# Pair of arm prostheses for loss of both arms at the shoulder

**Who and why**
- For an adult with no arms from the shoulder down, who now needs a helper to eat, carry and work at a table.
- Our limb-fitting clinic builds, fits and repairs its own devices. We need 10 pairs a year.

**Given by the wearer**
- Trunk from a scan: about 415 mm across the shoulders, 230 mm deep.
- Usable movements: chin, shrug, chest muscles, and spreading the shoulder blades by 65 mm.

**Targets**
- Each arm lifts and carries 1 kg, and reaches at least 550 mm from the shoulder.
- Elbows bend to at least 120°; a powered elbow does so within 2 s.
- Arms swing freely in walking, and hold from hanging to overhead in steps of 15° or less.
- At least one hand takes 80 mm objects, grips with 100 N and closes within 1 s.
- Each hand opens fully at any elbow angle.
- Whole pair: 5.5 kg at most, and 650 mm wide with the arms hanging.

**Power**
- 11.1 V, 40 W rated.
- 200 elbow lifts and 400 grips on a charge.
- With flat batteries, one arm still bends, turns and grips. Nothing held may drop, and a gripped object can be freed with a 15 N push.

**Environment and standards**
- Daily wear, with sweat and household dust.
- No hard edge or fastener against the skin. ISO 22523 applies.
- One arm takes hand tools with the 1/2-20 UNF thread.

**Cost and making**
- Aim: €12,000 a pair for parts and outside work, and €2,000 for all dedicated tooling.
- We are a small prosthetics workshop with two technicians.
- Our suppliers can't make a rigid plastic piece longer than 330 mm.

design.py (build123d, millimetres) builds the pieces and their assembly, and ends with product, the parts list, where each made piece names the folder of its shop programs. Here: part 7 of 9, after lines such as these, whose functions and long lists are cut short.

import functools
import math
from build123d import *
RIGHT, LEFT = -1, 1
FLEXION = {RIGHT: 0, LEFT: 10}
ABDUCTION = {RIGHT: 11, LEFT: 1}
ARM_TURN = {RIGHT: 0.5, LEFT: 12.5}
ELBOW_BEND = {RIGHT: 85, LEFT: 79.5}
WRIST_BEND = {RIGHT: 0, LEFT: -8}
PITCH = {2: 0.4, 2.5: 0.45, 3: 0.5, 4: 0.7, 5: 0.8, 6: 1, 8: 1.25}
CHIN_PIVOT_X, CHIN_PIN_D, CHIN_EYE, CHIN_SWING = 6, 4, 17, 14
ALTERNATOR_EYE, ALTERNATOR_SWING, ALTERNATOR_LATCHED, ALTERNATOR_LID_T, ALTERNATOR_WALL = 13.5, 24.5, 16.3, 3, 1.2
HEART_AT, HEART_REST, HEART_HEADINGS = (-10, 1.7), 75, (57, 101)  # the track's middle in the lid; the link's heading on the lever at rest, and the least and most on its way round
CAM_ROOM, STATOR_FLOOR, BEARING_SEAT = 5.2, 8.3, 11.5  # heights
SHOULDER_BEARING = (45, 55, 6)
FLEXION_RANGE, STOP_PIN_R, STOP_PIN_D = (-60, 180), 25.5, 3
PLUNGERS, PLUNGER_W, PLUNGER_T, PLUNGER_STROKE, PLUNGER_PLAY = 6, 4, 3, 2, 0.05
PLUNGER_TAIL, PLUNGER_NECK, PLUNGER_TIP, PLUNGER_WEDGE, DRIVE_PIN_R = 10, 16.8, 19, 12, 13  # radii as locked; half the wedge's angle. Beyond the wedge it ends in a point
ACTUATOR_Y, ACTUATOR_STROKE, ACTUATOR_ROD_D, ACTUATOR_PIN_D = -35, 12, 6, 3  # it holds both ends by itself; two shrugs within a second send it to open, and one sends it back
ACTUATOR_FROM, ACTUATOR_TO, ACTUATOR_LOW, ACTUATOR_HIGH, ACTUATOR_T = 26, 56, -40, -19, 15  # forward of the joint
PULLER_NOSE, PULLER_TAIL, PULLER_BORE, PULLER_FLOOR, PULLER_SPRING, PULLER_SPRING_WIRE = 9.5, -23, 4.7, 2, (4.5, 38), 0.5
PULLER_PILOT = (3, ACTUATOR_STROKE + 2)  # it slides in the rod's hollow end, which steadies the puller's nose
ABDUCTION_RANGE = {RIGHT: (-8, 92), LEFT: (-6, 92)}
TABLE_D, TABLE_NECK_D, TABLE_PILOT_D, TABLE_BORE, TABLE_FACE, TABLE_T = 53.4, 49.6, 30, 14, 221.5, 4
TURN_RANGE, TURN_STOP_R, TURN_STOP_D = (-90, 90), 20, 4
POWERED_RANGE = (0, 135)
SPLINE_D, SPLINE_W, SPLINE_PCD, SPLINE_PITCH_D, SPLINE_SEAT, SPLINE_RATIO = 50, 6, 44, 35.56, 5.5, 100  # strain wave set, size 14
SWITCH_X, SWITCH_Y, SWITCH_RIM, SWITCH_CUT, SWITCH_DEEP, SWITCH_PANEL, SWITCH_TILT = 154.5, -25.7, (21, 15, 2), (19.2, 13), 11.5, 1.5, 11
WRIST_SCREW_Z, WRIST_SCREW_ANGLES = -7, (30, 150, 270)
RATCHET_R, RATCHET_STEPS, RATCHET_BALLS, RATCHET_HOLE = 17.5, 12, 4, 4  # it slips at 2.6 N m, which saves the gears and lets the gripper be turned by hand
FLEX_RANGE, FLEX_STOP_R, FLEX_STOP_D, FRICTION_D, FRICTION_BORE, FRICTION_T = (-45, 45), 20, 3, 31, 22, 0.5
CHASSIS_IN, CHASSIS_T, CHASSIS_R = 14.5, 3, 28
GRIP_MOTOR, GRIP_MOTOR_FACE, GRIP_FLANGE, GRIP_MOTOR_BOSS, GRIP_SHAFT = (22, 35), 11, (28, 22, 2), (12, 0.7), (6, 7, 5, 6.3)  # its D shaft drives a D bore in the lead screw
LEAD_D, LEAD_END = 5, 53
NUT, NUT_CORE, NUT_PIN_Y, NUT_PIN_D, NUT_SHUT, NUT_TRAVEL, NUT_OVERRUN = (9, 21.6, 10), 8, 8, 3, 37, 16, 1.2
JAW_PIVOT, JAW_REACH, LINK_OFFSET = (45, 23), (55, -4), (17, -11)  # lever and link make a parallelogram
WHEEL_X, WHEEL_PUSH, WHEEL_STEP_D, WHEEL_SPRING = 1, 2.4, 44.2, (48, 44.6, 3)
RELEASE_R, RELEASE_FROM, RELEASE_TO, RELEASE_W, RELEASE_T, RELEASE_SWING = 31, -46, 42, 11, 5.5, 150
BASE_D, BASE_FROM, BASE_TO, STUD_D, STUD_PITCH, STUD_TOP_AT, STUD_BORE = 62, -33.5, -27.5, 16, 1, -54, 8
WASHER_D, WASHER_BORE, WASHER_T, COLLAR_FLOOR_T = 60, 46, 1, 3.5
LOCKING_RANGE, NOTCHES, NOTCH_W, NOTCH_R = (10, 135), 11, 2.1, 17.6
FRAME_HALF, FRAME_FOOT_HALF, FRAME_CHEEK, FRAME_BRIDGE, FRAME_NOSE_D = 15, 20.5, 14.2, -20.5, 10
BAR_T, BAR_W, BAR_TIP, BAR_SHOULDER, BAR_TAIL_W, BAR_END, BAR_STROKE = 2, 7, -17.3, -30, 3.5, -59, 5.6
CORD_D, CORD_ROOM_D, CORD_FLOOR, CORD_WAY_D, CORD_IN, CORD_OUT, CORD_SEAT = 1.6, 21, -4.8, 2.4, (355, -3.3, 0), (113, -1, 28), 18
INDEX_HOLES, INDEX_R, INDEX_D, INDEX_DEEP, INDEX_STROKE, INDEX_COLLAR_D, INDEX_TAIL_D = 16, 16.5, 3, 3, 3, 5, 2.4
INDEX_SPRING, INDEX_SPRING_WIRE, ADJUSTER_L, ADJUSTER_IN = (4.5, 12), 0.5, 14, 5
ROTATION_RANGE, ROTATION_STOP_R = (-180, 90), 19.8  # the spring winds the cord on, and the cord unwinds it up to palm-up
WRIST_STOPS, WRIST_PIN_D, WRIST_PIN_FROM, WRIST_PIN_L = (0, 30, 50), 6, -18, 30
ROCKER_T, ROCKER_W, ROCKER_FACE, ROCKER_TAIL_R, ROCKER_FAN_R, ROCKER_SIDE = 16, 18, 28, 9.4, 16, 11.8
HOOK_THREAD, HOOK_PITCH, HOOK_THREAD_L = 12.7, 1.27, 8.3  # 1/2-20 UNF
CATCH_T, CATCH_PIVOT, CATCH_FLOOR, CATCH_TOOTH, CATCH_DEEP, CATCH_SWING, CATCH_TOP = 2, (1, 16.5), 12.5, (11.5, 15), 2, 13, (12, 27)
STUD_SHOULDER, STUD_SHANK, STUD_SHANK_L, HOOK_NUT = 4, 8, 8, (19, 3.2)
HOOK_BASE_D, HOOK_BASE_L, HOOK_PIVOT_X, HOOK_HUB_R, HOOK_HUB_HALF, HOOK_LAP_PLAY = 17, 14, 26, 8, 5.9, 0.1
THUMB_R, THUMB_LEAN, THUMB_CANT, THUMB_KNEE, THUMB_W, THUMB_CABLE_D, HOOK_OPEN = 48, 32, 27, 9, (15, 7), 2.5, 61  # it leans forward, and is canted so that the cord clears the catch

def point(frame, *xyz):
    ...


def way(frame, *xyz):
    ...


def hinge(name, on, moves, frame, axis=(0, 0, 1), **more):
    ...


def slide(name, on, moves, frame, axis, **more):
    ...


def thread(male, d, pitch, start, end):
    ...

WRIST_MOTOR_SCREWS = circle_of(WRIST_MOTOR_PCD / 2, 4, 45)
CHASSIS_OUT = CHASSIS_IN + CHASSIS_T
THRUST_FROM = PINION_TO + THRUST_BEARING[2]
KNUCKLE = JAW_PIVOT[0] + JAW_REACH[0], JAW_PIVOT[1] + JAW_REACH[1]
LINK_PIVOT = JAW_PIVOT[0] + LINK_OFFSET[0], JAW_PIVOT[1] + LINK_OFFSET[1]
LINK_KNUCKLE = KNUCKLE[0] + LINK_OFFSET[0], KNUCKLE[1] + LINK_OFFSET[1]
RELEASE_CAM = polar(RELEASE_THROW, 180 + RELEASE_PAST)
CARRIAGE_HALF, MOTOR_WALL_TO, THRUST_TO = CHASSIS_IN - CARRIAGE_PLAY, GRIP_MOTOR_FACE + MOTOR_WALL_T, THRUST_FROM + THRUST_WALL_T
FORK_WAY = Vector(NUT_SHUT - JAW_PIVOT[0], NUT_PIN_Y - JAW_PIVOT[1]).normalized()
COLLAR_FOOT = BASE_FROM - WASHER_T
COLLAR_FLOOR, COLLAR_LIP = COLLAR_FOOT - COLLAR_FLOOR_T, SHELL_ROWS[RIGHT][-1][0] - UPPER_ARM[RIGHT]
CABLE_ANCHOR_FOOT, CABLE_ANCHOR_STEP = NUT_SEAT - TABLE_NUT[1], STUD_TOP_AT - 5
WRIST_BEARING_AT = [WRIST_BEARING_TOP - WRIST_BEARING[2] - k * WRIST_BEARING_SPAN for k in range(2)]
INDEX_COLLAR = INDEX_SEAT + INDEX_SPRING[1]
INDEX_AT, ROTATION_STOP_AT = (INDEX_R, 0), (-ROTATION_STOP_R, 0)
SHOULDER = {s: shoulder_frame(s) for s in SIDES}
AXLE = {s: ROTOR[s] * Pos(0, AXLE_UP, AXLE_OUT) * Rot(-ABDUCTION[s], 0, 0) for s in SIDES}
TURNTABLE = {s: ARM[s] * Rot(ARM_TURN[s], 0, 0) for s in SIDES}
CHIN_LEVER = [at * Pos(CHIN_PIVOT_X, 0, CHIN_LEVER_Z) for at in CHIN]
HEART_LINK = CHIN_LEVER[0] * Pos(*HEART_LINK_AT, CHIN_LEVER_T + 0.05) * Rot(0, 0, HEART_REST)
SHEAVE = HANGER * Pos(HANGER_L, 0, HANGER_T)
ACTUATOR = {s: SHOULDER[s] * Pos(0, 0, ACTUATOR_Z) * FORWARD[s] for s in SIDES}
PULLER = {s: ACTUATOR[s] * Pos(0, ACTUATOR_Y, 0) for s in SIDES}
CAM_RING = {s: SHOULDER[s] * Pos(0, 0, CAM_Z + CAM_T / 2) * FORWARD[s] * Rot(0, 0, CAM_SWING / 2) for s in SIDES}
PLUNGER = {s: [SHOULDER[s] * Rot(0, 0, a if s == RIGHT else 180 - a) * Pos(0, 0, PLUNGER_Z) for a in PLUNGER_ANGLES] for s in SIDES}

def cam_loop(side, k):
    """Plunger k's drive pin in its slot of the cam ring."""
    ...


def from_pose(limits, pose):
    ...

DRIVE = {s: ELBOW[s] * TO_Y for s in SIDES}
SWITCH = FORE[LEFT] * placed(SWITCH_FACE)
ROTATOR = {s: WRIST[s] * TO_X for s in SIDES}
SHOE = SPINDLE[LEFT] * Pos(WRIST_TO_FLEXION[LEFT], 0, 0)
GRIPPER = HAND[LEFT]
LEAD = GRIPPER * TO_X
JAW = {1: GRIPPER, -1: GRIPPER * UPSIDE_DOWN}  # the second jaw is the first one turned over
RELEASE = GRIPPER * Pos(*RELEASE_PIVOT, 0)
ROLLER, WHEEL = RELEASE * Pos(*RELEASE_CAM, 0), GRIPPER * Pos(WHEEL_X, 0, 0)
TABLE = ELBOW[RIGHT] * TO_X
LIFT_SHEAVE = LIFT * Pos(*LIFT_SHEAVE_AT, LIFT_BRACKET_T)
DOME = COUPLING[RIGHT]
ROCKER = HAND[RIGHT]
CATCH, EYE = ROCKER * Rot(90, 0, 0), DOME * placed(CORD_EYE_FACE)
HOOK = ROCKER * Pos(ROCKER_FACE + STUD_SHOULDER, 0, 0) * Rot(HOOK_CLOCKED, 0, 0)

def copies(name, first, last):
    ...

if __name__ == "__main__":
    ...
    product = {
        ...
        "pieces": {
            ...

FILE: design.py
            "Magnet ring": {"bought": "ring magnet 22 x 17 x 2, magnetised across, neodymium", "material": "neodymium", "finish": "nickel", "grams": 2.3},
            "Angle sensor": {"bought": "off-axis magnetic angle sensor, potted, 3.3 V, analogue output", "material": "epoxy", "finish": "black plastic", "grams": 0.5},
            "Battery pack": {"bought": "lithium polymer battery 11.1 V 1.1 Ah, 10 A, with protection circuit, thermistor and keyed plug", "material": "lithium cell", "finish": "blue plastic", "grams": 85},
            "Switch case": {"bought": "snap-in rocker switch for a 19.2 x 13 hole, one pole, 10 A", "material": "pa66", "finish": "black plastic", "grams": 3},
            "Switch rocker": {"bought": "snap-in rocker switch for a 19.2 x 13 hole, one pole, 10 A", "material": "pa66", "finish": "black plastic", "grams": 0.8},
            "Cable bush": {"bought": "flanged plain bush 12 x 14 x 13, flange 20, plastic", "material": "filled pa6 with solid lubricant", "finish": "dark grey plastic", "grams": 0.9},
            "Lead bush": {"bought": "plain bush 3 x 4.5 x 3, plastic", "material": "filled pa6 with solid lubricant", "finish": "dark grey plastic", "grams": 0.05},
            "Cable tie": {"bought": "cable tie 2.5 x 100, nylon", "material": "PA66", "finish": "black plastic", "grams": 0.2, "flexible": True},
            "Output bearing inner ring": {"bought": "thin section bearing 40 x 52 x 7, radial, 3.4 kN", "material": "bearing steel", "finish": "ground steel", "grams": 11.2},
            "Output bearing outer ring": {"bought": "thin section bearing 40 x 52 x 7, radial, 3.4 kN", "material": "bearing steel", "finish": "ground steel", "grams": 20.8},
            "Nose bearing inner ring": {"bought": "BEARING 684"},
            "Nose bearing outer ring": {"bought": "BEARING 684"},
            "Nose spring": {"bought": "wave spring washer for preloading a 9 mm bearing, 8.8 x 7.2 x 0.12, 1 high when free, 12 N at 0.5", "material": "spring steel", "finish": "steel", "grams": 0.03, "flexible": True},
            "Tail bearing inner ring": {"bought": "ball bearing MR105, 5 x 10 x 3", "material": "bearing steel", "finish": "ground steel", "grams": 0.3},
            "Tail bearing outer ring": {"bought": "ball bearing MR105, 5 x 10 x 3", "material": "bearing steel", "finish": "ground steel", "grams": 0.6},
            "Ear bearing inner ring": {"bought": "ball bearing 6702, 15 x 21 x 4, sealed", "material": "bearing steel", "finish": "ground steel", "grams": 1.2},
            "Ear bearing outer ring": {"bought": "ball bearing 6702, 15 x 21 x 4, sealed", "material": "bearing steel", "finish": "ground steel", "grams": 2.2},
            "Cap screw M3x8": {"bought": "ISO4762 M3x8"},
            "Cap screw M3x12": {"bought": "ISO4762 M3x12"},
            "Set screw M3x4": {"bought": "ISO4026 M3x4"},
            "Countersunk screw M3x8": {"bought": "ISO10642 M3x8"},
            "Countersunk screw M3x10": {"bought": "ISO10642 M3x10"},
            "Countersunk screw M4x14": {"bought": "ISO10642 M4x14"},
            "Hardened pin 4x10": {"bought": "hardened dowel pin 4 m6 x 10, steel, ISO 8734", "material": "hardened steel, 60 HRC", "finish": "ground steel", "grams": 0.99},
            "Countersunk screw M3x6": {"bought": "ISO10642 M3x6"},
            "Tapping screw 2.2x6.5": {"bought": "TAPPING 2.2x6.5"},
            "Button screw M3x8": {"bought": "ISO7380 M3x8"},
            "Rotator cup": {"folder": "rotator_cup", "material": "aluminium 6061-T6", "finish": "aluminium"},
            "Rotator nose": {"folder": "rotator_nose", "material": "aluminium 6061-T6", "finish": "aluminium"},
            "Wrist spindle": {"folder": "wrist_spindle", "material": "aluminium 7075-T6", "finish": "black anodised aluminium"},
            "Wrist shoe": {"folder": "wrist_shoe", "material": "aluminium 7075-T6", "finish": "grey anodised aluminium"},
            "Wrist friction disc": {"folder": "wrist_friction_disc", "material": "phenolic laminate", "finish": "brown plastic"},
            "Pivot nut": {"folder": "pivot_nut", "material": "stainless steel 303", "finish": "stainless steel"},
            "Thrust washer": {"folder": "thrust_washer", "material": "phosphor bronze", "finish": "bronze"},
            "Bottom plate": {"folder": "bottom_plate", "material": "aluminium 7075-T6", "finish": "grey anodised aluminium"},
            "Top plate": {"folder": "top_plate", "material": "aluminium 7075-T6", "finish": "aluminium"},
            "Gripper post": {"folder": "gripper_post", "material": "stainless steel 420", "finish": "ground steel"},
            "Drive carriage": {"folder": "drive_carriage", "material": "aluminium 7075-T6", "finish": "dark grey anodised aluminium"},
            "Lead screw": {"folder": "lead_screw", "material": "stainless steel 303", "finish": "stainless steel", "threads": [thread(True, LEAD_D, PITCH[LEAD_D], (0, 0, LEAD_END), (0, 0, THRUST_TO))]},
            "Lead nut": {"folder": "lead_nut", "material": "phosphor bronze", "finish": "bronze", "threads": [thread(False, LEAD_D, PITCH[LEAD_D], (-NUT[0] / 2, 0, 0), (NUT[0] / 2, 0, 0))]},
            "Jaw lever": {"folder": "jaw_lever", "material": "alloy steel 42CrMo4", "finish": "blackened steel"},
            "Jaw link": {"folder": "jaw_link", "material": "stainless steel 420", "finish": "stainless steel"},
            "Jaw shell": {"folder": "jaw_shell", "material": "PA12", "finish": "#8f9492 plastic"},
            "Inner finger": {"folder": "inner_finger", "material": "aluminium 7075-T6", "finish": "#8f9492 anodised aluminium"},
            "Outer finger": {"folder": "outer_finger", "material": "aluminium 7075-T6", "finish": "#8f9492 anodised aluminium"},
            "Hand wheel": {"folder": "hand_wheel", "material": "PA12", "finish": "#8f9492 plastic"},
            "Gripper cover": {"folder": "gripper_cover", "material": "PA12", "finish": "#8f9492 plastic"},
            "Release lever": {"folder": "release_lever", "material": "PA12", "finish": "#6f7473 plastic"},
            "Release arm": {"folder": "release_arm", "material": "stainless steel 420", "finish": "stainless steel"},
            "Release shaft": {"folder": "release_shaft", "material": "bearing steel 100Cr6", "finish": "ground steel"},
            "Release roller": {"folder": "release_roller", "material": "bearing steel 100Cr6", "finish": "ground steel"},
            "Release needles": {"bought": "needle roller bearing cage K 7 x 9 x 7, 1.7 kN static", "material": "bearing steel", "finish": "ground steel", "grams": 0.6},

            "Release collar": {"bought": "shim washer 7 x 10.5 x 1, stainless", "material": "stainless steel 304", "finish": "stainless steel", "grams": 0.4},
            "Release bush": {"bought": "PTFE-lined plain bearing bush ISO 3547 5 x 7 x 5", "material": "bronze and PTFE", "finish": "bronze", "grams": 0.7},
            "Release foot bush": {"bought": "PTFE-lined plain bearing bush ISO 3547 3 x 4.5 x 3", "material": "bronze and PTFE", "finish": "bronze", "grams": 0.2},
            "Wheel spring": {"bought": "single-turn wave spring 48 x 44.6 x 0.25, three waves, 4 high when free, 1.9 N/mm", "material": "stainless spring steel 301", "finish": "stainless steel", "grams": 0.5, "flexible": True},
            "Finger pad": {"folder": "finger_pad", "material": "rubber NBR", "finish": "#dcdcd6 rubber"},
            "Wrist motor": {"bought": "planetary gear motor 22 mm, 7.2 V, 14 rpm, 1.2 N m, 0.6 A, shaft 6", "material": "steel and zinc", "finish": "steel", "grams": 88, "threads": [thread(False, 2.5, PITCH[2.5], (x, y, 0), (x, y, -4)) for x, y in WRIST_MOTOR_SCREWS]},
            "Wrist motor shaft": {"bought": "planetary gear motor 22 mm, 7.2 V, 14 rpm, 1.2 N m, 0.6 A, shaft 6", "material": "steel C45", "finish": "steel", "grams": 2},
            "Grip motor": {"bought": "flange gear motor 22 mm with automatic two-speed stage, 7.2 V, 1.2 A, 2000 rpm free, 0.55 N m in low gear, 6 mm D shaft", "material": "steel and zinc", "finish": "steel", "grams": 64},
            "Grip motor shaft": {"bought": "flange gear motor 22 mm with automatic two-speed stage, 7.2 V, 1.2 A, 2000 rpm free, 0.55 N m in low gear, 6 mm D shaft", "material": "steel C45", "finish": "steel", "grams": 2.3},
            "Slip ring rotor": {"bought": "slip ring 12 x 24 x 6, two ways, 2 A", "material": "brass and epoxy", "finish": "gold", "grams": 2},
            "Slip ring brushes": {"bought": "slip ring 12 x 24 x 6, two ways, 2 A", "material": "PBT", "finish": "black plastic", "grams": 2.5},
            "Circlip": {"bought": "shaft circlip DIN 471 17 x 1, groove 16.2 x 1.1", "material": "spring steel", "finish": "blackened spring steel", "grams": 0.8},
            "Coaxial socket": {"bought": "coaxial contact socket 8 mm, two poles, 2 A", "material": "brass", "finish": "gold", "grams": 1},
            "Coaxial plug": {"bought": "coaxial contact plug 8 mm, two poles, 2 A", "material": "brass", "finish": "gold", "grams": 1.2},
            "Ball plunger": {"bought": "press-fit ball plunger 6 x 7, ball 5, stroke 1, 22 N, stainless", "material": "stainless steel", "finish": "stainless steel", "grams": 1},
            "Wrist spring": {"bought": "disc spring DIN 2093 A, 12.5 x 6.2 x 0.7, 660 N", "material": "spring steel 51CrV4", "finish": "phosphated, dark grey", "grams": 0.5, "flexible": True},
            "Thrust race": {"bought": "needle thrust bearing AXK 0515 with two washers, 5 x 15 x 4", "material": "bearing steel", "finish": "ground steel", "grams": 1.2},
            "Thrust cage": {"bought": "needle thrust bearing AXK 0515 with two washers, 5 x 15 x 4", "material": "bearing steel", "finish": "ground steel", "grams": 2},
            "Link spacer": {"bought": "spacer sleeve 8 x 6.2 x 12.9, nylon", "material": "PA6", "finish": "grey plastic", "grams": 0.25},
            "Screw bush": {"bought": "sintered bronze bush 5 x 8 x 5", "material": "sintered bronze", "finish": "bronze", "grams": 1},
            "O-ring 5x1.5": {"bought": "O-ring 5 x 1.5, NBR 70", "material": "rubber NBR", "finish": "black rubber", "grams": 0.05},
            "Hardened pin 4x35": {"bought": "hardened dowel pin 4 m6 x 35, steel, ISO 8734", "material": "hardened steel, 60 HRC", "finish": "ground steel", "grams": 3.45},
            "Rotator bearing inner ring": {"bought": "BEARING 6803"},
            "Rotator bearing outer ring": {"bought": "BEARING 6803"},
            "Cap screw M2.5x6": {"bought": "ISO4762 M2.5x6"},
            "Set screw M4x4": {"bought": "ISO4026 M4x4"},
            "Hardened pin 3x14": {"bought": "hardened dowel pin 3 m6 x 14, steel, ISO 8734", "material": "hardened steel, 60 HRC", "finish": "ground steel", "grams": 0.78},
            "Hardened pin 4x20": {"bought": "hardened dowel pin 4 m6 x 20, steel, ISO 8734", "material": "hardened steel, 60 HRC", "finish": "ground steel", "grams": 1.97},
            "Hardened pin 3x22": {"bought": "hardened dowel pin 3 m6 x 22, steel, ISO 8734", "material": "hardened steel, 60 HRC", "finish": "ground steel", "grams": 1.22},
            "Button screw M4x8": {"bought": "ISO7380 M4x8"},
            "Set screw M4x12": {"bought": "ISO4026 M4x12"},
            "Right collar": {"folder": "right_collar", "material": "aluminium 6061-T6", "finish": "aluminium"},
            "Cable anchor": {"folder": "cable_anchor", "material": "aluminium 7075-T6", "finish": "aluminium", "threads": [thread(False, STUD_D, STUD_PITCH, (0, 0, CABLE_ANCHOR_FOOT), (0, 0, STUD_TOP_AT - 1))]},
            "Elbow base": {"folder": "elbow_base", "material": "aluminium 7075-T6", "finish": "dark grey anodised aluminium", "threads": [thread(True, STUD_D, STUD_PITCH, (0, 0, STUD_TOP_AT), (0, 0, COLLAR_FLOOR - 1))]},
            "Turntable washer": {"folder": "turntable_washer", "material": "cork", "finish": "cork"},
            "Elbow frame": {"folder": "elbow_frame", "material": "aluminium 7075-T6", "finish": "aluminium"},
            "Lock sector": {"folder": "lock_sector", "material": "alloy steel 42CrMo4", "finish": "blackened steel"},
            "Lock bar": {"folder": "lock_bar", "material": "stainless steel 420", "finish": "steel"},
            "Bar spring": {"folder": "bar_spring", "material": "spring steel", "finish": "steel"},
            "Elbow axle": {"folder": "elbow_axle", "material": "alloy steel 42CrMo4", "finish": "blackened steel"},
            "Side strap": {"folder": "side_strap", "material": "alloy steel 42CrMo4", "finish": "nickel"},
            "Elbow cap": {"folder": "elbow_cap", "material": "PA12", "finish": "#5d4630 plastic"},
            "Right forearm shell": {"folder": "right_forearm_shell", "material": "PA12", "finish": "#d2a582 plastic"},
            "Lift bracket": {"folder": "lift_bracket", "material": "aluminium 7075-T6", "finish": "aluminium"},
            "Lift sheave": {"folder": "lift_sheave", "material": "acetal (POM)", "finish": "#f0eee8 plastic"},
            "Cord guide": {"folder": "cord_guide", "material": "stainless steel 303", "finish": "polished stainless steel"},
            "Turntable spring": {"bought": "disc spring DIN 2093 B, 31.5 x 16.3 x 1.25, 1910 N", "material": "spring steel 51CrV4", "finish": "phosphated, dark grey", "grams": 5.6},
            "Turntable nut": {"bought": "ISO4035 M16x1"},
            "Elbow bush": {"bought": "flanged plain bush 10 x 12 x 10, flange 18, plastic", "material": "filled pa6 with solid lubricant", "finish": "dark grey plastic", "grams": 0.7},
            "Assist case": {"bought": "forearm lift assist, clock spring and cam in a case, settable, 0.6 N m with the forearm level", "material": "stainless steel", "finish": "stainless steel", "grams": 42},
            "Assist arbor": {"bought": "forearm lift assist, clock spring and cam in a case, settable, 0.6 N m with the forearm level", "material": "stainless steel", "finish": "stainless steel", "grams": 10},
            "Axle washer": {"bought": "large or penny washer ISO7093 M4, 12 x 1, zinc steel", "material": "steel", "finish": "zinc steel", "grams": 0.8},
            "Hardened pin 4x28": {"bought": "hardened dowel pin 4 m6 x 28, steel, ISO 8734", "material": "hardened steel, 60 HRC", "finish": "ground steel", "grams": 2.76},
            "Countersunk screw M4x12": {"bought": "ISO10642 M4x12"},
            "Hardened pin 4x30": {"bought": "hardened dowel pin 4 m6 x 30, steel, ISO 8734", "material": "hardened steel, 60 HRC", "finish": "ground steel", "grams": 2.96},
            "Countersunk screw M3x5": {"bought": "ISO10642 M3x5"},
            "Cap screw M3x10": {"bought": "ISO4762 M3x10"},
            "Wrist housing": {"folder": "wrist_housing", "material": "aluminium 6061-T6", "finish": "aluminium"},
            "Wrist dome": {"folder": "wrist_dome", "material": "aluminium 7075-T6", "finish": "polished aluminium"},
            "Cord drum": {"bought": "thin-walled plain bearing bush, stainless steel lined with PTFE, 11 x 12 x 6", "material": "stainless steel", "finish": "steel", "grams": 0.6},
            "Index pin": {"folder": "index_pin", "material": "alloy steel 42CrMo4", "finish": "blackened steel"},
            "Index spring": {"folder": "index_spring", "material": "spring steel", "finish": "steel"},
            "Wrist rocker": {"folder": "wrist_rocker", "material": "stainless steel 303", "finish": "stainless steel", "threads": [thread(False, HOOK_THREAD, HOOK_PITCH, (ROCKER_FACE, 0, 0), (ROCKER_FACE - HOOK_THREAD_L - 0.5, 0, 0))]},
            "Wrist catch": {"folder": "wrist_catch", "material": "stainless steel 420", "finish": "stainless steel"},
            "Catch spring": {"folder": "catch_spring", "material": "spring steel", "finish": "steel"},
            "Hook stud": {"folder": "hook_stud", "material": "stainless steel 303", "finish": "stainless steel", "threads": [thread(True, HOOK_THREAD, HOOK_PITCH, (0, 0, -HOOK_THREAD_L), (0, 0, STUD_SHOULDER)), thread(True, STUD_SHANK, PITCH[STUD_SHANK], (0, 0, STUD_SHOULDER + STUD_SHANK_L), (0, 0, STUD_SHOULDER + 2))]},
            "Hook nut": {"bought": "thin hexagon jam nut 1/2-20 UNF, 19 across flats, 3.2 thick, stainless", "material": "stainless steel", "finish": "stainless steel", "grams": 4.7, "threads": [thread(False, HOOK_THREAD, HOOK_PITCH, (0, 0, 0), (0, 0, HOOK_NUT[1]))]},
            "Fixed finger": {"folder": "fixed_finger", "material": "aluminium A356", "finish": "dark grey paint", "threads": [thread(False, STUD_SHANK, PITCH[STUD_SHANK], (0, 0, 0), (STUD_SHANK_L + 1.2, 0, 0))]},
            "Moving finger": {"folder": "moving_finger", "material": "aluminium A356", "finish": "aluminium"},
            "Hook lining": {"folder": "hook_lining", "material": "rubber NBR", "finish": "black rubber"},
            "Adjuster": {"bought": "Bowden cable adjuster M6 x 14, with nylon patch", "material": "brass", "finish": "nickel", "grams": 4, "threads": [thread(True, 6, PITCH[6], (0, 0, 0), (0, 0, ADJUSTER_L))]},
            "Return spring": {"bought": "spiral clock spring 8 x 0.4, 8 turns, 24 across, with tang and eye, 130 N mm a turn, preloaded 1.5 turns", "material": "spring steel", "finish": "steel", "grams": 11, "flexible": True},
            "Spring stud": {"bought": "grooved pin with round head ISO 8746 3 x 16", "material": "stainless steel", "finish": "stainless steel", "grams": 1.1},
            "E-clip": {"bought": "DIN6799 8"},
            "Push washer": {"bought": "large or penny washer ISO7093 M6, 18 x 1.6, stainless", "material": "stainless steel 304", "finish": "stainless steel", "grams": 2.8},
            "Wrist band": {"bought": "rubber band 20 x 2.5 x 2", "material": "rubber NR", "finish": "#c9b08a rubber", "grams": 0.4},
            "Hook band": {"bought": "rubber band 7 x 1.5, 10 across, tension band for split hooks", "material": "rubber NR", "finish": "#c9b08a rubber", "grams": 0.6},
            "Outer hook band": {"bought": "rubber band 7 x 1.5, 12 across, tension band for split hooks", "material": "rubber NR", "finish": "#c9b08a rubber", "grams": 0.7},
            "Band spacer": {"bought": "spacer sleeve 4.5 x 3.2 x 13, aluminium", "material": "aluminium", "finish": "aluminium", "grams": 0.3},
            "Cord eye": {"bought": "flanged cord guide eyelet, polished, bore 2.4, shank 4, head 7", "material": "alumina ceramic", "finish": "white ceramic", "grams": 0.5},
            "Hook screw": {"bought": "shoulder screw 5 x 6, M4 x 5, stainless", "material": "stainless steel", "finish": "stainless steel", "grams": 2.7, "threads": [thread(True, 4, PITCH[4], (0, 0, 0), (0, 0, -5))]},
            "Wrist bearing inner ring": {"bought": "BEARING 6800"},
            "Wrist bearing outer ring": {"bought": "BEARING 6800"},
            "Dowel 6x30": {"bought": "ISO2338 6x30"},
            "Dowel 2x20": {"bought": "ISO2338 2x20"},
            "Drive stud": {"bought": "grooved pin with round head ISO 8746 2 x 6", "material": "stainless steel", "finish": "stainless steel", "grams": 0.2},
            "Button screw M3x16": {"bought": "ISO7380 M3x16"},
        },
        "bodies": {
            "frame": ["Left socket-1", "Left rib band-1", *copies("Insert M4x4", 1, 4), "Left liner-1", "Left edging-1", "Force pad-1", "Force pad-2", "Rivet 4x7-1", "Left cushion-1", *copies("Electrode", 1, 3), "Lead junction-1", "Electrode cover-1", "Button screw M4x6-1", "Button screw M4x6-2", "Lock board-1", "Left lock cover-1", "Tapping screw 2.2x13-1", "Tapping screw 2.2x13-2", "Right socket-1", "Right rib band-1", "Right liner-1", "Right edging-1", "Force pad-3", "Rivet 4x7-2", "Right cushion-1", "Lock board-2", "Right lock cover-1", "Tapping screw 2.2x13-3", "Tapping screw 2.2x13-4", "Cell pad-1", "Lock cell-1", "Cell cover-1", "Charging socket-1", "Tapping screw 2.2x13-5", "Tapping screw 2.2x13-6", "Lead guard-1", "Insert M3x4-1", "Insert M3x4-2", "Cable retainer-1", "Button screw M3x6-1", "Button screw M3x6-2", "Insert M3x4-3", "Insert M3x4-4", "Cable retainer-2", "Button screw M3x6-3", "Button screw M3x6-4", "Insert M3x4-5", "Insert M3x4-6", "Cable retainer-3", "Button screw M3x6-5", "Button screw M3x6-6", "Alternator body-1", "Dowel 4x12-1", "Chin spacer-1", "Chin adjuster-1", "Alternator lid-1", "Tapping screw 2.9x19-1", "Tapping screw 2.9x19-2", "Chin body-1", "Dowel 4x10-1", "Chin spacer-2", "Chin adjuster-2", "Chin lid-1", "Tapping screw 2.9x19-3", "Tapping screw 2.9x19-4", "Shoulder stator-1", "Hardened pin 3x8-1", "Shoulder bearing outer ring-1", "Shoulder cap-1", "Lock actuator case-1", "Back plate-1", "Puller spring-1", "Spring barrel-1", *copies("Cap screw M3x18", 1, 4), "Mounting ring-1", *copies("Countersunk screw M4x16", 1, 4), "Shoulder stator-2", "Hardened pin 3x8-2", "Shoulder bearing outer ring-2", "Shoulder cap-2", "Lock actuator case-2", "Back plate-2", "Puller spring-2", "Spring barrel-2", *copies("Cap screw M3x18", 5, 8), "Mounting ring-2", *copies("Countersunk screw M4x16", 5, 8), "Cross strap-1", "Strap tab-1", "Strap loop-1", "Rivet 4x10-1", "Strap tab-2", "Strap loop-2", "Rivet 4x12-1", "Chest strap-1", "Rivet 4x8-5", "Waist strap-1", "Rivet 4x8-1", "Rivet 4x8-2", "Control strap-1", "Pulley hanger-1", "Dowel 2x10-1", *copies("Strap washer", 1, 5), "Rivet 4x8-3", "Rivet 4x8-4", "Pulley screw-1", "Button screw M4x8-1", "Button screw M4x8-2"],
            "elbow paddle": ["Alternator lever-1", "O-ring 2x1-1", "Chin paddle-1", "Tapping screw 2.9x9.5-1", "Tapping screw 2.9x9.5-2"],
            "alternator link": ["Alternator link-1", "Dowel 2x5-1", "Dowel 1.5x4-1"],
            "wrist paddle": ["Chin lever-1", "Chin paddle-2", "Tapping screw 2.9x9.5-3", "Tapping screw 2.9x9.5-4"],
            "right plunger 1": ["Lock plunger-1"],
            "right plunger 2": ["Lock plunger-2"],
            "right plunger 3": ["Lock plunger-3"],
            "right plunger 4": ["Lock plunger-4"],
            "right plunger 5": ["Lock plunger-5"],
            "right plunger 6": ["Lock plunger-6"],
            "right shoulder rotor": ["Shoulder rotor-1", *copies("Lock pin", 1, 36), "Shoulder bearing inner ring-1", "Friction bush-1", "Cap screw M5x18-1", "Friction spring-1", "Friction spring-2"],
            "right cam ring": ["Cam ring-1"],
            "right lock rod": ["Lock actuator rod-1"],
            "right lock puller": ["Lock puller-1", "Dowel 3x10-1"],
            "right upper arm": ["Shoulder yoke-1", "Arm plate-1", *copies("Button screw M3x10", 1, 6), "Right arm shell-1", "Insert M3x4-7", "Insert M3x4-8", "Cable retainer-4", "Button screw M3x6-7", "Button screw M3x6-8", "Shoulder axle-1", "Hardened pin 3x14-1", "Hardened pin 3x14-2", "Right collar-1", *copies("Countersunk screw M3x6", 7, 11)],
            "left plunger 1": ["Lock plunger-7"],
            "left plunger 2": ["Lock plunger-8"],
            "left plunger 3": ["Lock plunger-9"],
            "left plunger 4": ["Lock plunger-10"],
            "left plunger 5": ["Lock plunger-11"],
            "left plunger 6": ["Lock plunger-12"],
            "left shoulder rotor": ["Shoulder rotor-2", *copies("Lock pin", 37, 72), "Shoulder bearing inner ring-2", "Friction bush-2", "Cap screw M5x18-2", "Friction spring-3", "Friction spring-4"],
            "left cam ring": ["Cam ring-2"],
            "left lock rod": ["Lock actuator rod-2"],
            "left lock puller": ["Lock puller-2", "Dowel 3x10-2"],
            "left upper arm": ["Shoulder yoke-2", "Arm plate-2", *copies("Button screw M3x10", 7, 12), "Left arm shell-1", "Shoulder axle-2", "Hardened pin 3x14-3", "Hardened pin 3x14-4", "Left collar-1"],
            "sheave": ["Pulley sheave-1"],
            "left elbow housing": ["Elbow housing-1", "Output bearing outer ring-1", "Circular spline-1", *copies("Cap screw M3x12", 1, 6), "Motor carrier-1", "Tail bearing outer ring-1", "Clutch ring-1", "Motor stator-1", "Magnet ring-1", "Countersunk screw M3x8-1", "Countersunk screw M3x8-2", "Ear bearing inner ring-1", "Elbow flange-1", *copies("Countersunk screw M4x14", 1, 4), "Cable bush-1", "Hardened pin 4x10-1", "Clamp band-1", "Clamp band-2", "Cap screw M3x12-7", "Cap screw M3x12-8"],
            "left forearm": ["Output hub-1", "Hardened pin 3x6-1", "Hardened pin 3x6-2", "Nose bearing outer ring-1", "Output bearing inner ring-1", "Flexspline-1", "Cup washer-1", *copies("Cap screw M3x8", 1, 6), "Bearing plate-1", "Ear bearing outer ring-1", "Angle sensor-1", "Stop rod-1", "Countersunk screw M3x10-1", "Drive plate-1", *copies("Countersunk screw M3x8", 3, 8), "Countersunk screw M3x10-2", "Left forearm shell-1", *copies("Countersunk screw M3x6", 1, 6), "Switch case-1", "Cable tie-1", "Charging socket-2", "Insert M3x4-9", "Insert M3x4-10", "Controller board-1", *copies("Tapping screw 2.2x6.5", 1, 4), "Battery case-1", "Battery pack-1", "Button screw M3x8-1", "Button screw M3x8-2", "Rotator cup-1", "Wrist motor-1", *copies("Cap screw M2.5x6", 1, 4), "Rotator nose-1", "Rotator bearing outer ring-1", "Rotator bearing outer ring-2", "Slip ring brushes-1", *copies("Countersunk screw M3x8", 9, 11), "Nose spring-1"],
            "elbow rotor": ["Nose bearing inner ring-1", "Motor shaft-1", "Wave generator-1", "Set screw M3x4-1", "Set screw M3x4-2", "Rotor sleeve-1", "Motor rotor-1", "Dowel 2x8-1", "Dowel 2x8-2", "Tail bearing inner ring-1", "Clutch hub-1"],
            "power switch": ["Switch rocker-1"],
            "left wrist spindle": ["Wrist motor shaft-1", "Rotator bearing inner ring-1", "Rotator bearing inner ring-2", "Wrist spindle-1", "Circlip-1", "Slip ring rotor-1", "Coaxial socket-1", *copies("Ball plunger", 1, RATCHET_BALLS), "Set screw M4x4-1", "Pivot nut-1", "Wrist shoe-1", "Coaxial plug-1", "Lead bush-1", "Hardened pin 3x8-3", "Wrist friction disc-1", "Wrist spring-1", "Button screw M4x8-3", "Set screw M4x12-1", "Set screw M4x12-2"],
            "gripper": ["Bottom plate-1", *copies("Hardened pin 4x35", 1, 3), *copies("Link spacer", 1, 4), *copies("Gripper post", 1, 5), *copies("Countersunk screw M3x8", 12, 21), "Top plate-1", "O-ring 5x1.5-1", "Gripper cover-1", "Button screw M3x6-9", "Button screw M3x6-10", "Release bush-1", "Release foot bush-1", "Wheel spring-1"],
            "drive carriage": ["Drive carriage-1", "Thrust washer-1", "Thrust cage-1", "Screw bush-1", "Grip motor-1", *copies("Cap screw M2.5x6", 5, 8)],
            "grip screw": ["Grip motor shaft-1", "Lead screw-1", "Thrust race-1"],
            "grip nut": ["Lead nut-1", "Hardened pin 3x22-1", "Hardened pin 3x22-2"],
            "outer jaw": ["Jaw shell-1", "Jaw lever-1", "Hardened pin 4x20-1"],
            "outer finger": ["Outer finger-1", "Finger pad-1", "Hardened pin 3x14-5"],
            "outer link": ["Jaw link-1"],
            "inner jaw": ["Jaw shell-2", "Jaw lever-2", "Hardened pin 4x20-2"],
            "inner finger": ["Inner finger-1", "Finger pad-2", "Hardened pin 3x14-6"],
            "inner link": ["Jaw link-2"],
            "release lever": ["Release shaft-1", "Release arm-1", "Release lever-1", "Release needles-1", "Release collar-1"],
            "release roller": ["Release roller-1"],
            "hand wheel": ["Hand wheel-1"],
            "right elbow frame": ["Elbow frame-1", "Elbow bush-1", "Elbow bush-2", "Hardened pin 4x28-1", "Bar spring-1", "Elbow base-1", *copies("Countersunk screw M4x12", 1, 4), "Hardened pin 4x10-2", "Turntable washer-1", "Turntable spring-1", "Turntable nut-1", "Cable anchor-1", "Elbow cap-1", "Cap screw M3x8-7", "Assist case-1", "Cord guide-1", "Cap screw M3x10-1"],
            "right forearm": ["Lock sector-1", "Elbow axle-1", "Hardened pin 4x30-1", "Side strap-1", "Side strap-2", "Right forearm shell-1", *copies("Countersunk screw M3x5", 1, 3), "Lift bracket-1", "Dowel 2x10-2", "Pulley screw-2", "Button screw M3x10-13", "Button screw M3x10-14", "Assist arbor-1", "Axle washer-1", "Axle washer-2", "Button screw M4x8-4", "Button screw M4x8-5", "Insert M3x4-11", "Insert M3x4-12", "Cable retainer-5", "Button screw M3x6-11", "Button screw M3x6-12", "Wrist housing-1", "Wrist bearing outer ring-1", "Wrist bearing outer ring-2", "Dowel 2x8-3", "Return spring-1", "Index spring-1", "Adjuster-1", *copies("Countersunk screw M3x8", 22, 24), "Spring stud-1"],
            "lift sheave": ["Lift sheave-1"],
            "elbow lock bar": ["Lock bar-1"],
            "right wrist dome": ["Wrist bearing inner ring-1", "Wrist bearing inner ring-2", "Wrist dome-1", "E-clip-1", "Dowel 6x30-1", "Catch spring-1", "Dowel 2x20-1", "Drive stud-1", "Cord eye-1", "Wrist band-1", "E-clip-2"],
            "cord drum": ["Cord drum-1"],
            "wrist lock pin": ["Index pin-1"],
            "hook": ["Wrist rocker-1", "Band spacer-1", "Button screw M3x16-1", "Fixed finger-1", "Hook stud-1", "Hook lining-1", "Hook screw-1", "Hook band-1", "Hook band-2", "Outer hook band-1", "Outer hook band-2", "Hook nut-1"],
            "wrist catch": ["Wrist catch-1", "Push washer-1"],
            "moving finger": ["Moving finger-1", "Hook lining-2"],
        },
        # "glue" is epoxy in the shells and retaining compound on round metal seats; the electrodes, pads and junction lie in silicone that peels off
        # "clamp" is a slit lug or a pair of bands, drawn up by screws until the joint holds by friction and still turns by hand
        "joins": [
            ["Left rib band-1", "Left socket-1", "glue"],
            *[[a, "Left socket-1", "press"] for a in ["Insert M4x4-1", "Insert M4x4-2"]],
            *[[a, "Left rib band-1", "press"] for a in ["Insert M4x4-3", "Insert M4x4-4"]],
            ["Force pad-1", "Left socket-1", "glue"],
            *[[a, "Left liner-1", "glue"] for a in ["Force pad-2", "Left cushion-1"]],
            *[[a, "Left liner-1", "glue"] for a in [*copies("Electrode", 1, 3)]],
            ["Lead junction-1", "Left liner-1", "glue"],
            ["Right rib band-1", "Right socket-1", "glue"],
            ["Force pad-3", "Right socket-1", "glue"],
            ["Right cushion-1", "Right liner-1", "glue"],
            ["Right edging-1", "Right liner-1", "glue"],
            ["Left edging-1", "Left liner-1", "glue"],
            ["Charging socket-1", "Cell cover-1", "glue"],
            ["Cell pad-1", "Right socket-1", "glue"],
            ["Lead guard-1", "Right socket-1", "glue"],
            *[[a, "Right socket-1", "press"] for a in ["Insert M3x4-1", "Insert M3x4-2"]],
            *[[a, "Right rib band-1", "press"] for a in ["Insert M3x4-3", "Insert M3x4-4"]],
            *[[a, "Right rib band-1", "press"] for a in ["Insert M3x4-5", "Insert M3x4-6"]],
            ["Dowel 4x12-1", "Alternator body-1", "press"],
            ["Dowel 2x5-1", "Alternator link-1", "press"],
            ["Dowel 1.5x4-1", "Alternator link-1", "glue"],
            ["Dowel 4x10-1", "Chin body-1", "press"],
            ["Hardened pin 3x8-1", "Shoulder stator-1", "press"],
            *[[a, "Shoulder rotor-1", "press"] for a in [*copies("Lock pin", 1, 36)]],
            ["Shoulder bearing inner ring-1", "Shoulder rotor-1", "glue"],
            ["Shoulder bearing outer ring-1", "Shoulder stator-1", "press"],
            ["Friction bush-1", "Shoulder rotor-1", "clamp"],
            ["Dowel 3x10-1", "Lock puller-1", "press"],
            ["Right arm shell-1", "Arm plate-1", "glue"],
            *[[a, "Right arm shell-1", "press"] for a in ["Insert M3x4-7", "Insert M3x4-8"]],
            *[[a, "Shoulder yoke-1", "press"] for a in ["Hardened pin 3x14-1", "Hardened pin 3x14-2"]],
            *[[a, "Shoulder axle-1", "press"] for a in ["Hardened pin 3x14-1", "Hardened pin 3x14-2"]],
            ["Hardened pin 3x8-2", "Shoulder stator-2", "press"],
            *[[a, "Shoulder rotor-2", "press"] for a in [*copies("Lock pin", 37, 72)]],
            ["Shoulder bearing inner ring-2", "Shoulder rotor-2", "glue"],
            ["Shoulder bearing outer ring-2", "Shoulder stator-2", "press"],
            ["Friction bush-2", "Shoulder rotor-2", "clamp"],
            ["Dowel 3x10-2", "Lock puller-2", "press"],
            ["Left arm shell-1", "Arm plate-2", "glue"],
            *[[a, "Shoulder yoke-2", "press"] for a in ["Hardened pin 3x14-3", "Hardened pin 3x14-4"]],
            *[[a, "Shoulder axle-2", "press"] for a in ["Hardened pin 3x14-3", "Hardened pin 3x14-4"]],
            ["Strap loop-1", "Strap tab-1", "snap"],
            ["Strap loop-2", "Strap tab-2", "snap"],
            ["Chest strap-1", "Cross strap-1", "sew"],
            ["Dowel 2x10-1", "Pulley hanger-1", "press"],
            *[[a, "Output hub-1", "press"] for a in ["Hardened pin 3x6-1", "Hardened pin 3x6-2"]],
            ["Output bearing inner ring-1", "Output hub-1", "glue"],
            ["Output bearing outer ring-1", "Elbow housing-1", "glue"],
            ["Nose bearing inner ring-1", "Motor shaft-1", "glue"],
            ["Motor rotor-1", "Rotor sleeve-1", "glue"],
            *[[a, "Rotor sleeve-1", "press"] for a in ["Dowel 2x8-1", "Dowel 2x8-2"]],
            ["Tail bearing inner ring-1", "Motor shaft-1", "glue"],
            ["Tail bearing outer ring-1", "Motor carrier-1", "press"],
            ["Clutch ring-1", "Motor carrier-1", "press"],
            ["Motor stator-1", "Motor carrier-1", "glue"],
            ["Magnet ring-1", "Motor carrier-1", "glue"],
            ["Ear bearing inner ring-1", "Motor carrier-1", "press"],
            ["Ear bearing outer ring-1", "Bearing plate-1", "press"],
            ["Angle sensor-1", "Bearing plate-1", "glue"],
            ["Cable bush-1", "Elbow flange-1", "press"],
            ["Hardened pin 4x10-1", "Elbow flange-1", "press"],
            ["Switch case-1", "Left forearm shell-1", "snap"],
            ["Cable tie-1", "Left forearm shell-1", "tie"],
            ["Charging socket-2", "Left forearm shell-1", "glue"],
            *[[a, "Left forearm shell-1", "press"] for a in ["Insert M3x4-9", "Insert M3x4-10"]],
            ["Battery pack-1", "Battery case-1", "glue"],
            ["Left collar-1", "Left arm shell-1", "glue"],
            *[[a, "Elbow flange-1", "clamp"] for a in ["Clamp band-1", "Clamp band-2"]],
            ["Rotator bearing outer ring-1", "Rotator nose-1", "press"],
            ["Rotator bearing outer ring-2", "Rotator nose-1", "press"],
            *[[a, "Wrist spindle-1", "press"] for a in ["Rotator bearing inner ring-1", "Rotator bearing inner ring-2"]],
            ["Circlip-1", "Wrist spindle-1", "snap"],
            ["Slip ring rotor-1", "Wrist spindle-1", "glue"],
            ["Slip ring brushes-1", "Rotator cup-1", "glue"],
            ["Coaxial socket-1", "Wrist spindle-1", "glue"],
            *[[a, "Wrist spindle-1", "press"] for a in copies("Ball plunger", 1, RATCHET_BALLS)],
            ["Jaw lever-1", "Jaw shell-1", "glue"],
            ["Finger pad-1", "Outer finger-1", "glue"],
            ["Hardened pin 3x14-5", "Outer finger-1", "press"],
            ["Hardened pin 4x20-1", "Jaw lever-1", "press"],
            ["Jaw lever-2", "Jaw shell-2", "glue"],
            ["Finger pad-2", "Inner finger-1", "glue"],
            ["Hardened pin 3x14-6", "Inner finger-1", "press"],
            ["Hardened pin 4x20-2", "Jaw lever-2", "press"],
            *[[a, "Lead nut-1", "press"] for a in ["Hardened pin 3x22-1", "Hardened pin 3x22-2"]],
            *[[a, "Bottom plate-1", "press"] for a in copies("Hardened pin 4x35", 1, 3)],
            ["Screw bush-1", "Drive carriage-1", "glue"],
            ["Release arm-1", "Release shaft-1", "glue"],
            ["Release lever-1", "Release arm-1", "glue"],
            ["Release collar-1", "Release shaft-1", "glue"],
            ["Release bush-1", "Top plate-1", "press"],
            ["Release foot bush-1", "Bottom plate-1", "press"],
            ["Coaxial plug-1", "Wrist shoe-1", "glue"],
            ["Lead bush-1", "Wrist shoe-1", "press"],
            ["Hardened pin 3x8-3", "Wrist shoe-1", "press"],
            ["Wrist friction disc-1", "Wrist shoe-1", "glue"],
            *[[a, "Elbow frame-1", "press"] for a in ["Elbow bush-1", "Elbow bush-2"]],
            ["Hardened pin 4x28-1", "Elbow frame-1", "press"],
            ["Hardened pin 4x10-2", "Elbow base-1", "press"],
            ["Turntable washer-1", "Elbow base-1", "glue"],
            ["Hardened pin 4x30-1", "Elbow axle-1", "press"],
            ["Dowel 2x10-2", "Lift bracket-1", "press"],
            ["Cord guide-1", "Assist case-1", "glue"],
            *[[a, "Right forearm shell-1", "press"] for a in ["Insert M3x4-11", "Insert M3x4-12"]],
            ["Wrist bearing outer ring-1", "Wrist housing-1", "press"],
            ["Wrist bearing outer ring-2", "Wrist housing-1", "press"],
            ["Dowel 2x8-3", "Wrist housing-1", "press"],
            ["E-clip-1", "Wrist dome-1", "snap"],
            ["E-clip-2", "Wrist dome-1", "snap"],
            ["Spring stud-1", "Wrist housing-1", "press"],
            ["Cord eye-1", "Wrist dome-1", "glue"],
            ["Dowel 6x30-1", "Wrist dome-1", "press"],
            ["Push washer-1", "Wrist catch-1", "solder"],
            ["Dowel 2x20-1", "Wrist dome-1", "press"],
            ["Drive stud-1", "Wrist dome-1", "press"],
            ["Hook lining-1", "Fixed finger-1", "glue"],
            ["Hook lining-2", "Moving finger-1", "glue"],
        ],
        "joints": [
            hinge("elbow paddle", "frame", "elbow paddle", CHIN_LEVER[0], range=[0, ALTERNATOR_SWING], holds_by="hand"),
            hinge("alternator", "elbow paddle", "alternator link", HEART_LINK, (0, 0, -1), range=[HEART_REST - heading for heading in HEART_HEADINGS[::-1]]),
            hinge("wrist paddle", "frame", "wrist paddle", CHIN_LEVER[1], range=[0, CHIN_SWING], holds_by="hand"),
            slide("right shoulder lock", "frame", "right lock rod", ACTUATOR[RIGHT] * Pos(ACTUATOR_FROM, ACTUATOR_Y, 0), (-1, 0, 0), range=[0, ACTUATOR_STROKE], after={"right lock puller": 0}),
            slide("right lock puller", "right lock rod", "right lock puller", PULLER[RIGHT] * Pos(PULLER_NOSE + PULLER_PILOT[1] / 2, 0, 0), (-1, 0, 0), range=[0, ACTUATOR_STROKE], after={"right shoulder lock": 0}),
            hinge("right cam ring", "frame", "right cam ring", CAM_RING[RIGHT]),
            *[slide(f"right plunger {k}", "frame", f"right plunger {k}", at * Pos(DRIVE_PIN_R, 0, PLUNGER_T / 2), (-1, 0, 0), range=[0, PLUNGER_STROKE]) for k, at in enumerate(PLUNGER[RIGHT], 1)],
            hinge("right shoulder flexion", "frame", "right shoulder rotor", SHOULDER[RIGHT] * Pos(0, 0, BEARING_SEAT + SHOULDER_BEARING[2] / 2), (0, 0, -RIGHT), range=from_pose(FLEXION_RANGE, FLEXION[RIGHT]), after={"right shoulder lock": ACTUATOR_STROKE, "right lock puller": 0, "right plunger 1": PLUNGER_STROKE}, holds_by=["Lock plunger-1", "Lock pin-1"]),
            hinge("right abduction", "right shoulder rotor", "right upper arm", AXLE[RIGHT], (-1, 0, 0), range=from_pose(ABDUCTION_RANGE[RIGHT], ABDUCTION[RIGHT]), holds_by=["Friction bush-1", "Shoulder axle-1"]),
            slide("left shoulder lock", "frame", "left lock rod", ACTUATOR[LEFT] * Pos(ACTUATOR_FROM, ACTUATOR_Y, 0), (-1, 0, 0), range=[0, ACTUATOR_STROKE], after={"left lock puller": 0}),
            slide("left lock puller", "left lock rod", "left lock puller", PULLER[LEFT] * Pos(PULLER_NOSE + PULLER_PILOT[1] / 2, 0, 0), (-1, 0, 0), range=[0, ACTUATOR_STROKE], after={"left shoulder lock": 0}),
            hinge("left cam ring", "frame", "left cam ring", CAM_RING[LEFT]),
            *[slide(f"left plunger {k}", "frame", f"left plunger {k}", at * Pos(DRIVE_PIN_R, 0, PLUNGER_T / 2), (-1, 0, 0), range=[0, PLUNGER_STROKE]) for k, at in enumerate(PLUNGER[LEFT], 1)],
            hinge("left shoulder flexion", "frame", "left shoulder rotor", SHOULDER[LEFT] * Pos(0, 0, BEARING_SEAT + SHOULDER_BEARING[2] / 2), (0, 0, -LEFT), range=from_pose(FLEXION_RANGE, FLEXION[LEFT]), after={"left shoulder lock": ACTUATOR_STROKE, "left lock puller": 0, "left plunger 1": PLUNGER_STROKE}, holds_by=["Lock plunger-7", "Lock pin-55"]),
            hinge("left abduction", "left shoulder rotor", "left upper arm", AXLE[LEFT], (-1, 0, 0), range=from_pose(ABDUCTION_RANGE[LEFT], ABDUCTION[LEFT]), holds_by=["Friction bush-2", "Shoulder axle-2"]),
            hinge("sheave", "frame", "sheave", SHEAVE),
            hinge("left arm rotation", "left upper arm", "left elbow housing", TURNTABLE[LEFT] * Pos(TABLE_FACE, 0, 0), (1, 0, 0), range=from_pose(TURN_RANGE, ARM_TURN[LEFT]), after={"left abduction": 80}, holds_by=["Clamp band-1", "Left collar-1"]),
            hinge("left elbow", "left elbow housing", "left forearm", DRIVE[LEFT], (0, 0, -1), range=from_pose(POWERED_RANGE, ELBOW_BEND[LEFT])),
            hinge("elbow rotor", "left elbow housing", "elbow rotor", DRIVE[LEFT], (0, 0, -1)),
            hinge("power switch", "left forearm", "power switch", SWITCH * Pos(0, 0, SWITCH_RIM[2] / 2), (0, -1, 0), range=[0, 2 * SWITCH_TILT], holds_by=["Switch case-1", "Switch rocker-1"]),
            hinge("left wrist rotation", "left forearm", "left wrist spindle", ROTATOR[LEFT] * Pos(0, 0, WRIST_SCREW_Z)),
            hinge("outer jaw", "gripper", "outer jaw", JAW[1] * Pos(*JAW_PIVOT, 0)),
            hinge("outer link", "gripper", "outer link", JAW[1] * Pos(*LINK_PIVOT, 0)),
            hinge("outer finger", "outer jaw", "outer finger", JAW[1] * Pos(*KNUCKLE, 0)),
            hinge("inner jaw", "gripper", "inner jaw", JAW[-1] * Pos(*JAW_PIVOT, 0)),
            hinge("inner link", "gripper", "inner link", JAW[-1] * Pos(*LINK_PIVOT, 0)),
            hinge("inner finger", "inner jaw", "inner finger", JAW[-1] * Pos(*KNUCKLE, 0)),
            hinge("left wrist flexion", "left wrist spindle", "gripper", SHOE * Pos(0, 0, -CHASSIS_IN - CHASSIS_T / 2), range=from_pose(FLEX_RANGE, WRIST_BEND[LEFT]), holds_by=["Wrist friction disc-1", "Bottom plate-1"]),
            slide("drive carriage", "gripper", "drive carriage", GRIPPER * Pos(GRIP_MOTOR_FACE, 0, 0), (1, 0, 0)),
            slide("grip", "drive carriage", "grip nut", GRIPPER * Pos(NUT_SHUT, 0, 0), (1, 0, 0), range=[0, NUT_TRAVEL], after={"release lever": 0}),
            hinge("grip screw", "drive carriage", "grip screw", LEAD * Pos(0, 0, THRUST_FROM)),
            {**hinge("hand wheel", "gripper", "hand wheel", WHEEL * Pos(0, 0, CHASSIS_OUT), (0, 0, -1), range=[0, WHEEL_PUSH]), "type": "turn-slide"},
            hinge("release lever", "gripper", "release lever", RELEASE, (0, 0, -1), range=[0, RELEASE_SWING], after={"grip": 0}, holds_by=["O-ring 5x1.5-1", "Release shaft-1"]),
            hinge("release roller", "release lever", "release roller", ROLLER),
            hinge("right arm rotation", "right upper arm", "right elbow frame", TABLE * Pos(0, 0, COLLAR_FOOT - COLLAR_FLOOR_T / 2), range=from_pose(TURN_RANGE, ARM_TURN[RIGHT]), after={"right abduction": 70}, holds_by=["Turntable washer-1", "Right collar-1"]),
            slide("elbow lock", "right elbow frame", "elbow lock bar", DRIVE[RIGHT] * Pos((BASE_TO + FRAME_BRIDGE) / 2, 0, 0), (-1, 0, 0), range=[0, BAR_STROKE]),
            hinge("right elbow", "right elbow frame", "right forearm", DRIVE[RIGHT], (0, 0, -1), range=from_pose(LOCKING_RANGE, ELBOW_BEND[RIGHT]), after={"elbow paddle": ALTERNATOR_SWING, "elbow lock": BAR_STROKE}, holds_by=["Lock bar-1", "Lock sector-1"]),
            hinge("lift sheave", "right forearm", "lift sheave", LIFT_SHEAVE),
            slide("wrist lock", "right forearm", "wrist lock pin", DOME * Pos(*INDEX_AT, INDEX_COLLAR), (0, 0, -1), range=[0, INDEX_STROKE]),
            hinge("right wrist rotation", "right forearm", "right wrist dome", DOME * Pos(0, 0, WRIST_BEARING_AT[0]), range=list(ROTATION_RANGE), after={"wrist paddle": CHIN_SWING, "wrist lock": INDEX_STROKE}, holds_by=["Index pin-1", "Wrist dome-1"]),
            hinge("cord drum", "right wrist dome", "cord drum", DOME * Pos(0, 0, CORD_IN[1])),
            hinge("wrist catch", "right wrist dome", "wrist catch", CATCH * Pos(*CATCH_PIVOT, 0), range=[0, CATCH_SWING]),
            hinge("right wrist flexion", "right wrist dome", "hook", ROCKER, range=[WRIST_STOPS[0], WRIST_STOPS[-1]], after={"wrist catch": CATCH_SWING}, holds_by=["Wrist catch-1", "Wrist rocker-1"]),
            hinge("hook", "hook", "moving finger", HOOK * Pos(HOOK_PIVOT_X, 0, 0), (0, -1, 0), range=[0, HOOK_OPEN]),
        ],
        # Abduction has no inward stop of its own: the arm comes to lie against the socket or the strap
        "stops": [
            {"joint": "elbow paddle", "at": 0, "between": ["Alternator lever-1", "Alternator body-1"]},
            {"joint": "elbow paddle", "at": ALTERNATOR_SWING, "between": ["Alternator lever-1", "Alternator body-1"]},
            {"joint": "wrist paddle", "at": 0, "between": ["Chin lever-1", "Chin body-1"]},
            {"joint": "wrist paddle", "at": CHIN_SWING, "between": ["Chin lever-1", "Chin body-1"]},
            {"joint": "right lock puller", "at": 0, "between": ["Lock puller-1", "Lock actuator rod-1"]},
            {"joint": "left lock puller", "at": 0, "between": ["Lock puller-2", "Lock actuator rod-2"]},

            {"joint": "right shoulder flexion", "at": from_pose(FLEXION_RANGE, FLEXION[RIGHT])[0], "between": ["Shoulder rotor-1", "Hardened pin 3x8-1"]},
            {"joint": "right shoulder flexion", "at": from_pose(FLEXION_RANGE, FLEXION[RIGHT])[1], "between": ["Shoulder rotor-1", "Hardened pin 3x8-1"]},
            {"joint": "right abduction", "at": from_pose(ABDUCTION_RANGE[RIGHT], ABDUCTION[RIGHT])[0], "between": ["Right arm shell-1", "Right socket-1"]},
            {"joint": "right abduction", "at": from_pose(ABDUCTION_RANGE[RIGHT], ABDUCTION[RIGHT])[1], "between": ["Shoulder yoke-1", "Shoulder rotor-1"]},
            {"joint": "left shoulder flexion", "at": from_pose(FLEXION_RANGE, FLEXION[LEFT])[0], "between": ["Shoulder rotor-2", "Hardened pin 3x8-2"]},
            {"joint": "left shoulder flexion", "at": from_pose(FLEXION_RANGE, FLEXION[LEFT])[1], "between": ["Shoulder rotor-2", "Hardened pin 3x8-2"]},
            {"joint": "left abduction", "at": from_pose(ABDUCTION_RANGE[LEFT], ABDUCTION[LEFT])[0], "between": ["Left forearm shell-1", "Chest strap-1"]},
            {"joint": "left abduction", "at": from_pose(ABDUCTION_RANGE[LEFT], ABDUCTION[LEFT])[1], "between": ["Shoulder yoke-2", "Shoulder rotor-2"]},
            {"joint": "left arm rotation", "at": from_pose(TURN_RANGE, ARM_TURN[LEFT])[0], "between": ["Hardened pin 4x10-1", "Left collar-1"]},
            {"joint": "left arm rotation", "at": from_pose(TURN_RANGE, ARM_TURN[LEFT])[1], "between": ["Hardened pin 4x10-1", "Left collar-1"]},
            {"joint": "left wrist flexion", "at": from_pose(FLEX_RANGE, WRIST_BEND[LEFT])[0], "between": ["Hardened pin 3x8-3", "Bottom plate-1"]},
            {"joint": "left wrist flexion", "at": from_pose(FLEX_RANGE, WRIST_BEND[LEFT])[1], "between": ["Hardened pin 3x8-3", "Bottom plate-1"]},
            {"joint": "grip", "at": NUT_TRAVEL, "between": ["Lead nut-1", "Gripper post-5"]},
            {"joint": "hand wheel.slide", "at": 0, "between": ["Hand wheel-1", "Gripper cover-1"]},
            {"joint": "hand wheel.slide", "at": WHEEL_PUSH, "between": ["Hand wheel-1", "Top plate-1"]},
            *[{"joint": "release lever", "at": at, "between": ["Release lever-1", "Gripper cover-1"]} for at in (0, RELEASE_SWING)],
            {"joint": "right arm rotation", "at": from_pose(TURN_RANGE, ARM_TURN[RIGHT])[0], "between": ["Hardened pin 4x10-2", "Right collar-1"]},
            {"joint": "right arm rotation", "at": from_pose(TURN_RANGE, ARM_TURN[RIGHT])[1], "between": ["Hardened pin 4x10-2", "Right collar-1"]},
            {"joint": "elbow lock", "at": 0, "between": ["Lock bar-1", "Lock sector-1"]},
            {"joint": "elbow lock", "at": BAR_STROKE, "between": ["Lock bar-1", "Elbow base-1"]},
            {"joint": "right elbow", "at": from_pose(LOCKING_RANGE, ELBOW_BEND[RIGHT])[0], "between": ["Lock sector-1", "Hardened pin 4x28-1"]},
            {"joint": "right elbow", "at": from_pose(LOCKING_RANGE, ELBOW_BEND[RIGHT])[1], "between": ["Lock sector-1", "Hardened pin 4x28-1"]},
            {"joint": "wrist lock", "at": 0, "between": ["Index pin-1", "Wrist housing-1"]},
            {"joint": "wrist lock", "at": INDEX_STROKE, "between": ["Index pin-1", "Adjuster-1"]},
            {"joint": "right wrist rotation", "at": ROTATION_RANGE[0], "between": ["Wrist dome-1", "Dowel 2x8-3"]},
            {"joint": "right wrist rotation", "at": ROTATION_RANGE[1], "between": ["Wrist dome-1", "Dowel 2x8-3"]},
            {"joint": "wrist catch", "at": 0, "between": ["Wrist catch-1", "Wrist rocker-1"]},
            {"joint": "right wrist flexion", "at": WRIST_STOPS[0], "between": ["Wrist rocker-1", "Wrist dome-1"]},
            {"joint": "right wrist flexion", "at": WRIST_STOPS[-1], "between": ["Wrist rocker-1", "Wrist dome-1"]},
            {"joint": "hook", "at": HOOK_OPEN, "between": ["Moving finger-1", "Fixed finger-1"]},
        ],
        "loops": [
            {"type": "slot", "between": ["right cam ring", "right lock puller"], "at": point(CAM_RING[RIGHT], 0, -math.hypot(ACTUATOR_Y, ACTUATOR_STROKE / 2), 0), "axis": way(SHOULDER[RIGHT], 0, 0, 1), "along": way(CAM_RING[RIGHT], 0, 1, 0)},
            *[cam_loop(RIGHT, k) for k in range(PLUNGERS)],
            {"type": "slot", "between": ["left cam ring", "left lock puller"], "at": point(CAM_RING[LEFT], 0, -math.hypot(ACTUATOR_Y, ACTUATOR_STROKE / 2), 0), "axis": way(SHOULDER[LEFT], 0, 0, 1), "along": way(CAM_RING[LEFT], 0, 1, 0)},
            *[cam_loop(LEFT, k) for k in range(PLUNGERS)],
            {"type": "slot", "between": ["drive carriage", "release lever"], "at": point(RELEASE, *RELEASE_CAM, 0), "axis": way(GRIPPER, 0, 0, 1), "along": way(GRIPPER, 0, 1, 0)},
            {"between": ["outer link", "outer finger"], "at": point(JAW[1], *LINK_KNUCKLE, 0), "axis": way(GRIPPER, 0, 0, 1)},
            {"type": "slot", "between": ["outer jaw", "grip nut"], "at": point(JAW[1], NUT_SHUT, NUT_PIN_Y, 0), "axis": way(GRIPPER, 0, 0, 1), "along": way(JAW[1], *FORK_WAY)},
            {"between": ["inner link", "inner finger"], "at": point(JAW[-1], *LINK_KNUCKLE, 0), "axis": way(GRIPPER, 0, 0, 1)},
            {"type": "slot", "between": ["inner jaw", "grip nut"], "at": point(JAW[-1], NUT_SHUT, NUT_PIN_Y, 0), "axis": way(GRIPPER, 0, 0, 1), "along": way(JAW[-1], *FORK_WAY)},
        ],
        "followers": [
            {"joint": "alternator", "between": ["Dowel 1.5x4-1", "Alternator lid-1"], "pushed": True},
        ],
        "drives": [
            {"joint": "right shoulder lock", "by": ["Lock actuator case-1", "Lock actuator rod-1"], "rated": 30, "peak": 50, "speed": 9},
            {"joint": "left shoulder lock", "by": ["Lock actuator case-2", "Lock actuator rod-2"], "rated": 30, "peak": 50, "speed": 9},
            {"joint": "left elbow", "by": ["Motor stator-1", "Motor rotor-1"], "rated": 7, "peak": 14, "speed": 120, "brake": True},
            {"joint": "left wrist rotation", "by": ["Wrist motor-1", "Wrist motor shaft-1"], "rated": 1.2, "peak": 2, "speed": 84},
            {"joint": "grip", "by": ["Grip motor-1", "Grip motor shaft-1"], "rated": 950, "peak": 1100, "speed": 26},
        ],
        # The wearer's pull on the main cord moves whichever of the right elbow, wrist and hook is unlocked, so these three have no couple
        # The hand wheel meshes with the lead screw, 31 to 20, only while it is pressed in, so it has no standing couple
        "couples": [
            {"follows": "elbow rotor", "drive": "left elbow", "ratio": -SPLINE_RATIO, "between": ["Wave generator-1", "Flexspline-1"], "unit": True},
            {"follows": "grip screw", "drive": "grip", "ratio": -360 / PITCH[LEAD_D], "between": ["Lead screw-1", "Lead nut-1"]},
            {"follows": "elbow lock", "drive": "elbow paddle", "ratio": BAR_STROKE / ALTERNATOR_SWING, "cable": True},
            {"follows": "wrist lock", "drive": "wrist paddle", "ratio": INDEX_STROKE / CHIN_SWING, "cable": True},
        ],
